We supply laboratories that compare battery electrolytes. They want a dry lithium-ion pouch cell, lithium cobalt oxide against graphite, complete except for the electrolyte, which they add themselves.

1. Volume is 50,000 cells a year. Factory cost should stay under €4 a cell.
2. Once filled, the cell must give at least 0.9 Ah between 3.0 and 4.2 V and carry 1 A continuously. The tester sets the voltage limits and holds the fuse.
3. The user opens the cell in a glovebox, adds 3 ml of electrolyte and recloses it in a vacuum sealer with jaws 80 mm long and 4 mm wide. All the electrode area must be wetted after 15 h at 45 °C.
4. The first charge releases up to 2 ml of gas. It must collect away from the electrodes, and the user must be able to remove it and close the cell for good with the same sealer.
5. After that, the cell may measure at most 80 x 80 mm without its terminals. It must fit between plates 4.7 mm apart, swelling included.
6. As delivered, it must lie flat in a 130 x 100 mm tray.
7. The tester clips need two flat terminals on one edge, 8 to 10 mm wide, at 24 mm centres, no thicker than 0.2 mm, with at least 12 mm bare.
8. The terminals must not short together in handling. Any guard must stay on until testing and come off with gloved fingers.
9. Users dry the cell under vacuum at 70 °C. Once filled, it must keep moisture out for a year.
10. Lithium metal must not plate out during charging, because it would spoil the comparison.
11. The maker is a battery-cell shop with two operators a shift. The budget covers one new forming tool; small cutting dies are no problem.

# The design

**What the electrolyte test asks of the cell**

The cell leads three lives: dry in a tray, open in a glovebox, and closed between plates. Capacity sets the electrode area. Lithium cobalt oxide (LCO) 27 µm thick holds about 1.36 mAh/cm², so 0.9 Ah needs 0.9 / 0.00136 = 660 cm². I aim for 750 cm² to leave a margin. At 1 A the load on the metal is light. Wetting, gas and plating are the harder problems.

**Wound or stacked**

A stack is the obvious rival. Even a sheet 66 mm square, more than the 80 mm limit leaves after seals, ledge and collars, gives only 87 cm² on two faces, so 660 cm² takes at least eight cathodes and nine anodes. Seventeen sheets a cell is 850,000 pieces a year to cut and place, which two operators and a €4 cell cannot carry. A wound cell needs two electrode strips and two separator webs. I wind it.

The price of winding is tight bends at the core and some uncoated foil. The anode makes 11 turns, the first three bare, which gives the mandrel something to grip. The cathode enters two turns later and makes 10. Each LCO face is coated for eight turns, about 0.78 m long and 48 mm wide. Two faces give 750 cm² and 1.02 Ah.

**Keeping lithium out of the wrong places**

Graphite must lie opposite all the LCO. The anode is 50.5 mm wide against 48 mm, an overhang of 1.25 mm a side. Along the strip the graphite runs 7 mm past the LCO at both ends. The separator is 53 mm wide, another 1.25 mm a side.

The two LCO faces are staggered by a turn, so each begins and ends where there is graphite opposite. Polyester tape covers the coating ends and the cathode's cut head.

Graphite 32 µm thick would hold about 1.16 times the capacity of the LCO on the flats. In a bend, LCO lying outside graphite has the longer arc, and in the tightest such bend the ratio would fall to 0.9: too little graphite for the lithium. So the graphite is 39 µm thick, which gives 1.41 on the flats. In that bend the copper's mean radius is 0.352 mm and the aluminium's 0.456 mm. Counted by coated foil length, the ratio there is 1.41 x 0.352 / 0.456 = 1.09. This is the cell's weakest point.

**One cavity and one fold**

The forming budget allows one tool. Two half-depth cups would need a second cavity or a second stroke, and careful alignment, so one cup takes the whole roll and the lid stays flat. Two separate sheets would need a fourth seal along the foot. One folded sheet saves that hot-bar stroke and a possible leak.

The sheet is 0.15 mm laminate: nylon outside, 40 µm of soft aluminium as the moisture barrier, and polypropylene (PP) inside to fuse. Cold drawing asks for 8° of draft, 3 mm plan corners, and bend radii of 1.5 mm inside the cup's ceiling and 1 mm outside at its foot.

The cup is 4.15 mm deep inside. The strips reach 4.03 mm over the positive tab, which leaves 0.12 mm.

**Room for liquid, then gas**

The gas bag extends sideways from the cup in the same sheet. At the foot, the same bag with its land and seal would make the cell about 146 mm long, too much for a 130 mm tray. Beside the cup, the pouch is 118 mm wide.

The bag's swell is 48 x 62 mm and rises 1.2 mm, which holds about 2.6 ml. The slack sheet around it adds about 0.8 ml. A gap 0.25 mm high and some 64 mm long joins bag and cup, so liquid enters and gas leaves along the cup's whole side. A flat land of 5.1 mm between them takes the user's last 4 mm seal.

**Getting two tabs out of one edge**

Aluminium alloys with lithium at the negative electrode's potential, so the negative tab is nickel. The positive tab is aluminium, which survives 4.2 V. Both are 9 x 0.1 mm, and 1 A through 0.9 mm² is 1.1 A/mm². The 10 µm copper foil carries 1 / 0.505 = 2.0 A/mm².

The positive tab is welded to the cathode's bare tail on the lid side, so it runs straight into the seal. The negative tab starts at the core, 1.94 mm higher, and is cranked down just outside the roll. Polyimide tape covers both tabs from the weld to the sealant.

A collar of acid-modified PP fuses to each tab and to the pouch. It fills the step at the tab's edges and keeps the tab off the laminate's aluminium. Both collars stand 2.5 mm proud of the pouch; at 0.5 mm, a clip pushed hard against the edge could touch that aluminium.

**A guard that grips by being too small**

Covering one tab is enough to prevent a short between them. A rigid cap would need a tool and a catch. A flattened polyethylene tube costs almost nothing: its slit is 9.4 mm wide but only 0.05 mm high, half the tab's thickness. Pinching its folds opens it, and letting go clamps it on the tab. At 17 mm long it reaches 3.5 mm past the tab's end.

**How the pieces are made**

- Pouch: cut from the roll of laminate, cold-drawn, folded, sealed with hot bars and trimmed. It needs flat lands for the bars.
- Electrodes: foil coated on both faces, calendered and slit, so their width is constant.
- Tabs: nickel strip cut to length; aluminium blanked and passivated.
- Collars: die-cut film, folded and hot-pressed.
- Sleeve: tube cut to length.

All twelve tapes are bought slit on reels: four polyimide over and behind the welds, and eight polyester on the coating ends, the roll's tail and its two ends.

**Order of assembly**

1. Weld the tabs to the flat strips.
2. Fuse the collars to the tabs, then tape the welds and coating ends.
3. Wind electrodes and separators together, tape the tail, draw the mandrel and press the roll flat.
4. Test for shorts and tape the roll's ends.
5. Lay the roll in the cup, fold the lid over, and seal the top and then the left side.
6. Vacuum-bake, seal the bag's end and test insulation from tab to pouch.
7. Slip on the sleeve and pack in barrier film.

**Check against the brief**

1. Cost: not costed; material and labour must be added up against the €4 before release. Winding, one folded sheet and a single cavity serve it. The rate is to be tested: 50,000 cells in 250 days of one 8 h shift leave 2.4 minutes a cell.
2. Capacity: not shown yet. The LCO holds 1.02 Ah. That leaves 0.12 Ah for the lithium that the first charge binds at the graphite, 8% of the 1.44 Ah the graphite opposite the LCO can hold; to be tested. Graphite commonly binds about that much, and if it binds more, the electrodes must be wider. The current is met: over its whole 1.1 m the copper, the most heavily loaded metal at 2.0 A/mm², loses at most 0.04 W.
3. Filling: the 3 ml dose fits, with about 3.4 ml in the bag and its slack. The 68 mm mouth fits the jaws. Wetting in 15 h is to be tested.
4. Gas: met, with about 2.5 ml of swell left after the mouth is resealed. The last seal has 5.1 mm of land.
5. Finished size: met at about 64 x 70.5 mm, collars included. The dry cell is 4.45 mm thick. The roll may swell by 0.25 mm, which would push the cup to 4.03 + 0.25 + 2 x 0.15 = 4.43 + 0.15 = 4.58 mm, close under the 4.7 mm allowed; to be tested.
6. Tray: met at 118 x 87.5 mm, sleeve included.
7. Terminals: met, 9 x 0.1 mm at 24 mm centres, with 13.5 mm bare on each.
8. Guard: it covers the whole bare positive tab. Its grip, also after drying at 70 °C, and its removal with gloved fingers are to be tested.
9. Drying and moisture: to be tested. The cell arrives sealed, so its instructions must tell the user to cut the bag's end open before drying, or the water stays in. The left seal is 3 mm wide, and the bar presses only about 2 mm of it. How much water its PP lets through in a year must be worked out, and the seal widened if that is too much.
10. Plating: to be tested. At the 1.09 ratio in the tightest bend, the graphite can hold all the lithium that the LCO gives off, with 9% to spare.
11. Tooling: met with one forming tool, since the lid is flat, and small cutting dies. Whether two operators a shift can keep the rate is to be tested.

design.py (build123d, millimetres) builds the pieces and their assembly, and ends with product, the parts list, where each made piece names the folder of its shop programs. Its other words: bodies: what moves as one, the first standing still; joins: how the copies of a body hold; joints: a tree, each at 0 in the pose drawn; holds_by: the pair that keeps a setting, or hand, or load; loose: taken away before the rest moves; flexible: thin and springy; stops: copies that meet at the end of a range; order: each copy with the way it comes from, and how far; show: about six seconds of the product at work; set: formed after fitting; in_place: wound, tied or threaded where it sits; yearly: how many are made in a year; spec: the ratings, loads, sizes and flows of such a product; tools: tool points with their payload.

FILE: design.py
"""Dry lithium-ion pouch cell, LCO / graphite, 1 Ah, wound. It lies on its lid, cup up, tabs toward +y."""
from itertools import pairwise
from math import cos, radians, sin, tan

from build123d import *


# Pouch: one sheet of laminate, PP inward, folded along y = 0 and heat-sealed on the other three edges
WIDTH, HEIGHT, THICK = 118, 68, 4.45
LAMINATE_PLIES = {"nylon": 0.025, "adhesive": 0.005, "aluminium 8079-O": 0.04, "cast PP": 0.08}  # from the outside in
LAMINATE = round(sum(LAMINATE_PLIES.values()), 3)
LEFT_SEAL, TOP_SEAL, END_SEAL, CREASE = 3, 3.5, 5, 0.25
LEFT_LIP, END_LIP, BAR_MARK, BAR_EDGE = 1, 2.5, 0.06, 0.1  # the hot bars leave a sunken band inside a plain lip
SLACK, RAMP = 0.25, 0.3  # gap that leads electrolyte and gas between bag and cup, and the width over which it closes
RIDGE, RIDGE_END = 0.2, 63.2  # the ledge rises over each tab
LEAN = 1 / 3  # how far the outside of a ramp stands beside its inside, for each mm of skin
CUP_X, CUP_Y, CUP_W, CUP_H, CUP_R = 31.5, 29.75, 53.6, 56.5, 3
CUP_DRAFT, PUNCH_R, DIE_R = 8, 1.5, 1
BAG_X, BAG_Y, BAG_W, BAG_H = 88.3, 32.3, 48, 62  # leaves a flat land of 5 beside the cup, for the user's last seal
BAG_ROWS = [(0, 3, 0), (3, 6, 0.6), (7.5, 8, 1), (14, 9, 1.2)]  # inset, corner radius, rise

# Tabs: plain flat cell tabs for tester clips, to no connector standard
TAB_W, TAB_OUT, TAB_PITCH = 9, 16, 24
TAB_T, TAB_IN, TAB_R = 0.1, 36, 2  # thickness, length inside the roll, and the positive tab's corners, which lead into the sleeve
CRANK_ANGLE, CRANK_R = 70, 0.5  # the negative tab's way down from the core
NEGATIVE_X, POSITIVE_X = CUP_X - TAB_PITCH / 2, CUP_X + TAB_PITCH / 2
COLLAR_W, NEGATIVE_SHOWS, POSITIVE_SHOWS = 13.5, 2.5, 2.5
COLLAR_L, FILM = 7, 0.1
SLEEVE_W, SLEEVE_L = 9.8, 17  # cut square at both corners
SLEEVE_T, SLEEVE_WALL = 0.45, 0.2  # the bore is a slit, wider than the tab and half as high
TAB_Z = LAMINATE + FILM

# Its strips add up to 3.7 and swell by 0.25; over the tabs it is 4.03 thick, in a cup 4.15 deep
AL_FOIL, LCO, CU_FOIL, GRAPHITE, SEPARATOR = 0.016, 0.027, 0.01, 0.039, 0.025
CATHODE_W, ANODE_W, SEPARATOR_W, FLAT = 48, 50.5, 53, 48
ANODE_TURNS, CATHODE_TURNS = 11, 10
GAP = 0.01  # what pressing leaves open of the mandrel's slot, and behind the anode's end
WELD_TAPE_W, WELD_TAPE_T, TAPE_W, TAPE_T, END_TAPE_W, END_TAPE_L = 13, 0.03, 16, 0.025, 8, 12
# From the roll's middle: plies step over the tabs within STEP_X; a tape at TAPE_X covers the ends of LCO, graphite and aluminium by 3 or more
STEP_X, LCO_X, TAPE_X, GRAPHITE_X, HEAD_X = 2.5, 9, 14, 16, 19
ROLL_END = CUP_Y + SEPARATOR_W / 2
TAB_END, TAPE_IN = HEIGHT + TAB_OUT - ROLL_END, TAB_IN + 2

# The roll is counted in quarter turns: lid side right, lid side left, cup side left, cup side right. The mandrel grips the anode's
# bare leader, and both separators run in for two turns before the cathode. The LCO is staggered by a turn at each end, so that
# the tightest bends and the outer wrap are bare, and bare aluminium never faces graphite
QUARTERS = [(1, -1), (-1, -1), (-1, 1), (1, 1)]
ENTRY, STOP = 8, 4 * ANODE_TURNS
COATED, TAIL = range(ENTRY + 4, STOP), ENTRY + 4 * CATHODE_TURNS - 1
PLIES = {  # from the inside outward: thickness, the quarters that hold it, and how far from the middle it begins and ends
    "gap": (GAP, [2, 3, STOP]),
    "upper crank tape": (WELD_TAPE_T, [1]),
    "negative tab": (TAB_T, [1]),
    "inner graphite": (GRAPHITE, COATED, GRAPHITE_X, GRAPHITE_X),
    "copper": (CU_FOIL, range(STOP), GRAPHITE_X, GRAPHITE_X),
    "outer graphite": (GRAPHITE, COATED, GRAPHITE_X, GRAPHITE_X),
    "lower crank tape": (WELD_TAPE_T, [1]),
    "inner separator": (SEPARATOR, range(1, STOP + 3), STEP_X, STEP_X),
    "inner weld tape": (WELD_TAPE_T, [STOP]),
    "inner edge tape": (TAPE_T, [ENTRY, COATED[0], COATED[-1]]),
    "inner LCO": (LCO, COATED, LCO_X, LCO_X),
    "aluminium": (AL_FOIL, range(ENTRY, TAIL + 1), HEAD_X, TAPE_X),
    "outer LCO": (LCO, range(ENTRY, STOP - 4), LCO_X, LCO_X),
    "outer edge tape": (TAPE_T, [ENTRY, COATED[-1] - 4]),
    "positive tab": (TAB_T, [STOP]),
    "outer weld tape": (WELD_TAPE_T, [STOP]),
    "outer separator": (SEPARATOR, range(1, STOP - 1), STEP_X, STEP_X),
    "closing tape": (TAPE_T, [TAIL]),
}


def level(name, quarter):
    """(inner z, outer z) of a ply in that quarter, from the core: it lies tight on all that was wound before it."""
    stack = [(ply, q) for q in range(quarter % 4, quarter + 1, 4) for ply in PLIES if q in PLIES[ply][1]]
    z = sum(PLIES[ply][0] for ply, _ in stack[:stack.index((name, quarter))])
    return [QUARTERS[quarter % 4][1] * height for height in (z, z + PLIES[name][0])]


def undersides(*names):
    """z, from the core, of each tab or tape of these plies."""
    return [min(level(name, quarter)) for name in names for quarter in PLIES[name][1]]


CORE_Z = TAB_Z - undersides("positive tab")[0]  # the positive tab runs straight from the roll into the seal
CRANK = CORE_Z + undersides("negative tab")[0] - TAB_Z
ON_FLOOR = (Align.CENTER, Align.CENTER, Align.MIN)


def collar_outline(skin=0):
    """Section of a sealant collar: two films thick at its wings, and a tab thicker in the middle."""
    half = [(COLLAR_W / 2, 0), (COLLAR_W / 2 - RAMP, 2 * FILM), (TAB_W / 2 + RAMP / 2, 2 * FILM), (TAB_W / 2, 2 * FILM + TAB_T)]
    half = [(x + LEAN * skin, z + skin) for x, z in half]
    return half + [(-x, z) for x, z in reversed(half)]


def cup_form(skin, clearance=0):
    """The drawn cup above the unsealed sheet, with both radii: its inside (skin 0) or its outside; with clearance, its punch."""
    foot, inset = LAMINATE + SLACK + skin, LAMINATE - skin
    with BuildPart() as cup:
        with BuildSketch(Plane.XY.offset(foot)), Locations((CUP_X, CUP_Y)):
            shrink = inset * (1 - tan(radians(CUP_DRAFT))) + clearance
            RectangleRounded(CUP_W - 2 * shrink, CUP_H - 2 * shrink, CUP_R - shrink)
        extrude(amount=THICK - inset - foot, taper=CUP_DRAFT)
        fillet(cup.edges().group_by(Axis.Z)[-1], PUNCH_R + skin)
        with Locations((CUP_X, CUP_Y, foot - SLACK / 2)):
            Box(2 * CUP_W, 2 * CUP_H, SLACK / 2, align=ON_FLOOR)
        fillet(cup.faces().filter_by(Plane.XY).sort_by(Axis.Z)[1].inner_wires()[0].edges(), DIE_R + inset)
        split(bisect_by=Plane.XY.offset(foot))
    return cup.part


def front_form(skin, clearance=0):
    """All that stands above the seals: the room inside the pouch (skin 0), or its outside."""
    foot, grow = LAMINATE + SLACK + skin, LEAN * skin
    with BuildPart() as form:
        # unsealed field, which ramps down to the fold and the three seals
        for inset, z in ((-grow, foot - SLACK), (RAMP - grow, foot)):
            with BuildSketch(Plane.XY.offset(z)), Locations((LEFT_SEAL + inset, CREASE + inset)):
                Rectangle(WIDTH - LEFT_SEAL - END_SEAL - 2 * inset, HEIGHT - CREASE - TOP_SEAL - 2 * inset, align=Align.MIN)
        loft()
        # the top seal steps over each collar
        with BuildSketch(Plane.XZ.offset(-HEIGHT)), Locations((NEGATIVE_X, LAMINATE), (POSITIVE_X, LAMINATE)):
            Polygon(*collar_outline(skin), align=None)
        extrude(amount=COLLAR_L)
        # a ridge follows each tab to the cup
        for x in (NEGATIVE_X, POSITIVE_X):
            for flank, z in ((RAMP + grow, foot), (grow, foot + RIDGE)):
                with BuildSketch(Plane.XY.offset(z)), Locations((x, ROLL_END)):
                    Rectangle(TAB_W + 2 * flank, RIDGE_END - ROLL_END + flank, align=(Align.CENTER, Align.MIN))
            loft()
        # gas bag
        for inset, radius, rise in BAG_ROWS:
            with BuildSketch(Plane.XY.offset(foot + rise)), Locations((BAG_X, BAG_Y)):
                RectangleRounded(BAG_W - 2 * inset, BAG_H - 2 * inset, radius)
        loft()
        add(cup_form(skin, clearance))
    return form.part


def make_pouch():
    """The laminate's plies are drawn as one sheet, and its fused seals solid"""
    with BuildPart() as pouch:
        # lid and front, face to face, with the fold between them
        with BuildSketch(Plane.YZ), Locations((LAMINATE, LAMINATE)):
            Circle(LAMINATE)
            Rectangle(HEIGHT - LAMINATE, 2 * LAMINATE, align=(Align.MIN, Align.CENTER))
        extrude(amount=WIDTH)
        add(front_form(LAMINATE))
        add(front_form(0), mode=Mode.SUBTRACT)
        # marks of the side and end seal bars
        top, floor = 2 * LAMINATE, 2 * LAMINATE - BAR_MARK
        with BuildSketch(Plane.XZ):
            for x0, x1 in ((LEFT_LIP, LEFT_SEAL - LEAN * LAMINATE), (WIDTH - END_SEAL + LEAN * LAMINATE, WIDTH - END_LIP)):
                Polygon((x0, top), (x0 + BAR_EDGE, floor), (x1 - BAR_EDGE, floor), (x1, top), align=None)
        extrude(amount=-HEIGHT, mode=Mode.SUBTRACT)
    return pouch.part


def stations(name):
    """A ply's course: its inner and outer point, (x, z), at both ends of each quarter."""
    _, quarters, start, end = PLIES[name]
    course = [[q, x] for q in quarters for x in ((STEP_X, FLAT / 2) if q % 2 else (FLAT / 2, STEP_X))]
    course[0][1], course[-1][1] = start, end
    return [[(QUARTERS[q % 4][0] * x, z) for z in level(name, q)] for q, x in course]


def winding(width, *names):
    """Plies wound about y: flats joined by half circles. Plies that lie on each other are drawn as one"""
    with BuildPart() as wound:
        with BuildSketch(Plane.XZ.offset(-width / 2)):
            for course in map(stations, names):
                for half_turn in (course[k:k + 5] for k in range(0, len(course) - 1, 4)):
                    with BuildLine():
                        for face in zip(*half_turn):
                            for a, b in pairwise(face):
                                TangentArc(a, b, tangent=(a[0], 0)) if a[0] == b[0] else Line(a, b)
                        Line(half_turn[0])
                        Line(half_turn[-1])
                    make_face()
        extrude(amount=width)
    return wound.part


def make_anode():
    """Graphite on both faces of copper foil; the bare leader carries the negative tab."""
    return winding(ANODE_W, "outer graphite", "inner graphite", "copper")


def make_cathode():
    """LCO on both faces of aluminium foil; the bare tail carries the positive tab and wraps the roll."""
    return winding(CATHODE_W, "aluminium", "inner LCO", "outer LCO")


def make_separator():
    """Two webs of microporous PE, one on each face of the cathode, which lie on each other at both ends."""
    return winding(SEPARATOR_W, "inner separator", "outer separator")


def make_positive_tab():
    """y = 0 is the roll's end."""
    with BuildPart() as tab:
        with BuildSketch(), Locations((0, -TAB_IN)):
            RectangleRounded(TAB_W, TAB_IN + TAB_END, TAB_R, align=(Align.CENTER, Align.MIN))
        extrude(amount=TAB_T)
    return tab.part


def cranked(name, width, start, end):
    """The negative tab or one of its tapes, as the closed pouch bends it from the core down to the seal; y = 0 is the roll's end."""
    thickness, angle = PLIES[name][0], radians(CRANK_ANGLE)
    z = undersides(name)[0] - undersides("negative tab")[0] + thickness / 2
    with BuildPart() as strip:
        with BuildSketch(Plane.YZ):
            with BuildLine():
                knee = JernArc((0, CRANK + z), (1, 0), CRANK_R + z, -CRANK_ANGLE)
                slope = PolarLine(knee @ 1, (CRANK - (2 * CRANK_R + TAB_T) * (1 - cos(angle))) / sin(angle), -CRANK_ANGLE)
                foot = JernArc(slope @ 1, slope % 1, CRANK_R + TAB_T - z, CRANK_ANGLE)
                Line((start, CRANK + z), knee @ 0)
                Line(foot @ 1, (end, z))
            trace(line_width=thickness)
        extrude(amount=width / 2, both=True)
    return strip.part


def make_negative_tab():
    return cranked("negative tab", TAB_W, -TAB_IN, TAB_END)


def make_collar():
    """One film of sealant, folded round a tab and fused to it; y = 0 is its outer end."""
    with BuildPart() as collar:
        with BuildSketch(Plane.XZ):
            Polygon(*collar_outline(), align=None)
            with Locations((0, FILM + TAB_T / 2)):
                Rectangle(TAB_W, TAB_T, mode=Mode.SUBTRACT)
        extrude(amount=COLLAR_L)
    return collar.part


def make_sleeve():
    """Thin lay-flat tube that guards the positive tab against shorts. Pinched at its folds, it gapes to go on; let go, it closes on the tab."""
    with BuildPart() as sleeve:
        with BuildSketch(Plane.XZ):
            SlotOverall(SLEEVE_W, SLEEVE_T)
            SlotOverall(SLEEVE_W - 2 * SLEEVE_WALL, SLEEVE_T - 2 * SLEEVE_WALL, mode=Mode.SUBTRACT)
        extrude(amount=-SLEEVE_L)
    return sleeve.part


# Tapes come slit on reels, and the winder cuts them off.
# They are drawn flat across their width, where they truly close on each other round a tab's edges or a foil's end
def make_upper_crank_tape():
    """Covers the negative tab from its weld to its collar."""
    return cranked("upper crank tape", WELD_TAPE_W, -TAPE_IN, HEIGHT + NEGATIVE_SHOWS - COLLAR_L - ROLL_END)


def make_lower_crank_tape():
    """Covers the back of the negative weld, and the tab up to its collar."""
    return cranked("lower crank tape", WELD_TAPE_W, -TAPE_IN, HEIGHT + NEGATIVE_SHOWS - COLLAR_L - ROLL_END)


def make_weld_tape():
    """Covers one face of the positive tab from its weld to its collar; y = 0 is the roll's end."""
    with BuildPart() as tape, Locations((0, -TAPE_IN)):
        Box(WELD_TAPE_W, TAPE_IN + HEIGHT + POSITIVE_SHOWS - COLLAR_L - ROLL_END, WELD_TAPE_T, align=(Align.CENTER, Align.MIN, Align.MIN))
    return tape.part


def make_edge_tape():
    """Covers an end of the LCO, and the aluminium opposite the graphite's end."""
    with BuildPart() as tape:
        Box(TAPE_W, ANODE_W, TAPE_T, align=ON_FLOOR)
    return tape.part


def make_closing_tape():
    with BuildPart() as tape:
        Box(TAPE_W, CATHODE_W, TAPE_T, align=ON_FLOOR)
    return tape.part


def make_end_tape():
    """Goes round the roll's head or foot, so that its turns cannot slide out; y = 0 is the roll's end."""
    low, high = level("aluminium", TAIL - 2)[1], max(level("aluminium", q)[1] for q in (TAIL - 1, TAIL))
    with BuildPart() as tape:
        with BuildSketch(Plane.YZ), Locations((-END_TAPE_L, (low + high) / 2)):
            Rectangle(END_TAPE_L + TAPE_T, high - low + 2 * TAPE_T, align=(Align.MIN, Align.CENTER))
            Rectangle(END_TAPE_L, high - low, align=(Align.MIN, Align.CENTER), mode=Mode.SUBTRACT)
        extrude(amount=END_TAPE_W / 2, both=True)
    return tape.part


if __name__ == "__main__":
    collar, weld_tape, edge_tape, end_tape = make_collar(), make_weld_tape(), make_edge_tape(), make_end_tape()
    roll, negative = Location((CUP_X, CUP_Y, CORE_Z)), Location((NEGATIVE_X, ROLL_END, TAB_Z))
    assembly = Compound(children=[
        Location() * make_pouch(),  # Pouch-1
        roll * make_anode(),  # Anode-1
        roll * make_separator(),  # Separator-1
        roll * make_cathode(),  # Cathode-1
        negative * make_negative_tab(),  # Negative tab-1
        Location((POSITIVE_X, ROLL_END, TAB_Z)) * make_positive_tab(),  # Positive tab-1
        Location((NEGATIVE_X, HEIGHT + NEGATIVE_SHOWS, LAMINATE)) * collar,  # Sealant collar-1
        Location((POSITIVE_X, HEIGHT + POSITIVE_SHOWS, LAMINATE)) * collar,  # Sealant collar-2
        negative * make_upper_crank_tape(),  # Upper crank tape-1
        negative * make_lower_crank_tape(),  # Lower crank tape-1
        *[Location((POSITIVE_X, ROLL_END, CORE_Z + z)) * weld_tape for z in undersides("inner weld tape", "outer weld tape")],  # Weld tape
        *[roll * Location((TAPE_X, 0, z)) * edge_tape for z in undersides("inner edge tape", "outer edge tape")],  # Edge tape
        roll * Location((TAPE_X, 0, undersides("closing tape")[0])) * make_closing_tape(),  # Closing tape-1
        *[roll * Rotation(0, 0, angle) * Location((0, SEPARATOR_W / 2)) * end_tape for angle in (0, 180)],  # End tape
        Location((POSITIVE_X, HEIGHT + POSITIVE_SHOWS, TAB_Z + TAB_T / 2)) * make_sleeve(),  # Tab sleeve-1
    ])

UP, DOWN, HEAD, FOOT, SIDE = [0, 0, 1], [0, 0, -1], [0, 1, 0], [0, -1, 0], [1, 0, 0]
POLYIMIDE = {"material": "polyimide film", "finish": "#c8821e plastic", "flexible": True}
POLYESTER = {"material": "polyester film", "finish": "#1e9682 plastic", "flexible": True}
EDGE_TAPES = [f"Edge tape-{k}" for k in range(1, 6)]
product = {
    "name": "Dry lithium-ion pouch cell, LCO / graphite, 1 Ah",
    "yearly": 50000,
    "pieces": {
        "Pouch": {"folder": "pouch", "material": "aluminium 1350", "finish": "aluminium", "inside": "#dcdee0 PP plastic", "set": True},
        "Anode": {"folder": "anode", "material": "copper winding", "finish": "graphite"},  # graphite-coated copper foil
        "Separator": {"folder": "separator", "material": "insulation winding", "finish": "white plastic"},  # microporous PE film
        "Cathode": {"folder": "cathode", "material": "aluminium winding", "finish": "#1b1b1d LCO"},  # LCO-coated aluminium foil
        "Negative tab": {"folder": "negative_tab", "material": "nickel alloy 200", "finish": "#909393 nickel alloy 200", "flexible": True, "set": True},
        "Positive tab": {"folder": "positive_tab", "material": "aluminium 1350", "finish": "aluminium", "flexible": True},
        "Sealant collar": {"folder": "collar", "material": "PP", "finish": "black plastic", "flexible": True, "set": True},  # acid-modified PP
        "Upper crank tape": {"bought": "polyimide cell tape 13 x 0.03, over the tab", **POLYIMIDE},
        "Lower crank tape": {"bought": "polyimide cell tape 13 x 0.03, under the tab", **POLYIMIDE},
        "Weld tape": {"bought": "polyimide cell tape 13 x 0.03", **POLYIMIDE},
        "Edge tape": {"bought": "polyester cell tape 16 x 0.025, 50.5 long", **POLYESTER},
        "Closing tape": {"bought": "polyester cell tape 16 x 0.025, 48 long", **POLYESTER},
        "End tape": {"bought": "polyester cell tape 8 x 0.025", **POLYESTER},
        "Tab sleeve": {"folder": "sleeve", "material": "LDPE", "finish": "#26272e plastic", "flexible": True},
    },
    "bodies": {"cell": ["Pouch-1"], "sleeve": ["Tab sleeve-1"]},
    "joins": [
        ["Negative tab-1", "Anode-1", "weld"], ["Positive tab-1", "Cathode-1", "weld"],  # ultrasonic, on the flat strips
        ["Sealant collar-1", "Negative tab-1", "glue"], ["Sealant collar-2", "Positive tab-1", "glue"],  # the sealant is a hot-melt adhesive
        ["Pouch-1", "Sealant collar-1", "weld"], ["Pouch-1", "Sealant collar-2", "weld"],  # heat seal to the laminate's PP face
        ["Upper crank tape-1", "Negative tab-1", "glue"], ["Lower crank tape-1", "Anode-1", "glue"],
        ["Weld tape-1", "Cathode-1", "glue"], ["Weld tape-2", "Positive tab-1", "glue"],
        *[[tape, "Cathode-1", "glue"] for tape in (*EDGE_TAPES, "Closing tape-1", "End tape-1", "End tape-2")],
    ],
    "joints": [{"name": "sleeve", "type": "slide", "on": "cell", "moves": "sleeve", "at": [POSITIVE_X, HEIGHT, TAB_Z],
                "axis": HEAD, "range": [0, SLEEVE_L], "loose": True, "holds_by": ["Tab sleeve-1", "Positive tab-1"]}],
    "stops": [{"joint": "sleeve", "at": 0, "between": ["Tab sleeve-1", "Sealant collar-2"]}],
    # Tabs are welded and tapes stuck on the flat strips; all that is "wound" then runs onto the mandrel together.
    "order": [
        {"group": "anode", "steps": [
            {"put": ["Anode-1"]},
            {"put": ["Negative tab-1"], "in_place": "wound"},
            {"put": ["Sealant collar-1"], "from": SIDE, "travel": COLLAR_W},
            *[{"put": [tape], "in_place": "wound"} for tape in ("Upper crank tape-1", "Lower crank tape-1")]]},
        {"group": "cathode", "steps": [
            {"put": ["Cathode-1"]},
            {"put": ["Positive tab-1"], "from": DOWN, "travel": 5},
            {"put": ["Sealant collar-2"], "from": SIDE, "travel": COLLAR_W},
            *[{"put": [tape], "in_place": "wound"} for tape in ("Weld tape-1", "Weld tape-2", *EDGE_TAPES)]]},
        {"put": ["@anode"], "in_place": "wound"},
        {"put": ["Separator-1"], "in_place": "wound"},
        {"put": ["@cathode"], "in_place": "wound"},
        {"put": ["Closing tape-1"], "from": UP, "travel": 5},  # then the roll is drawn off, pressed flat and tested for shorts
        {"put": ["End tape-1"], "from": HEAD, "travel": END_TAPE_L},
        {"put": ["End tape-2"], "from": FOOT, "travel": END_TAPE_L},
        {"put": ["Pouch-1"], "from": UP, "travel": 10},
        {"put": ["Tab sleeve-1"], "from": HEAD, "travel": SLEEVE_L},
    ],
    "show": [{"move": {"sleeve": SLEEVE_L}, "seconds": 3}, {"move": {"sleeve": 0}, "seconds": 3}],
    # Ratings once filled and formed; dry, it passes no current. A bare cell: the tester limits it to 3.0 to 4.2 V and fuses it.
    "spec": {"volts": 3.7, "amps": 1, "watts": 3.7, "ka": 0.06, "watts_lost": 0.07, "grams": 26,
             "size": [WIDTH, HEIGHT + POSITIVE_SHOWS + SLEEVE_L, THICK],
             "mates": [["Negative tab-1", "flat cell tab 9 x 0.1"], ["Positive tab-1", "flat cell tab 9 x 0.1"]],
             "swap": {"pull": UP, "grip": "Pouch-1", "live": False, "tools": False}},
}
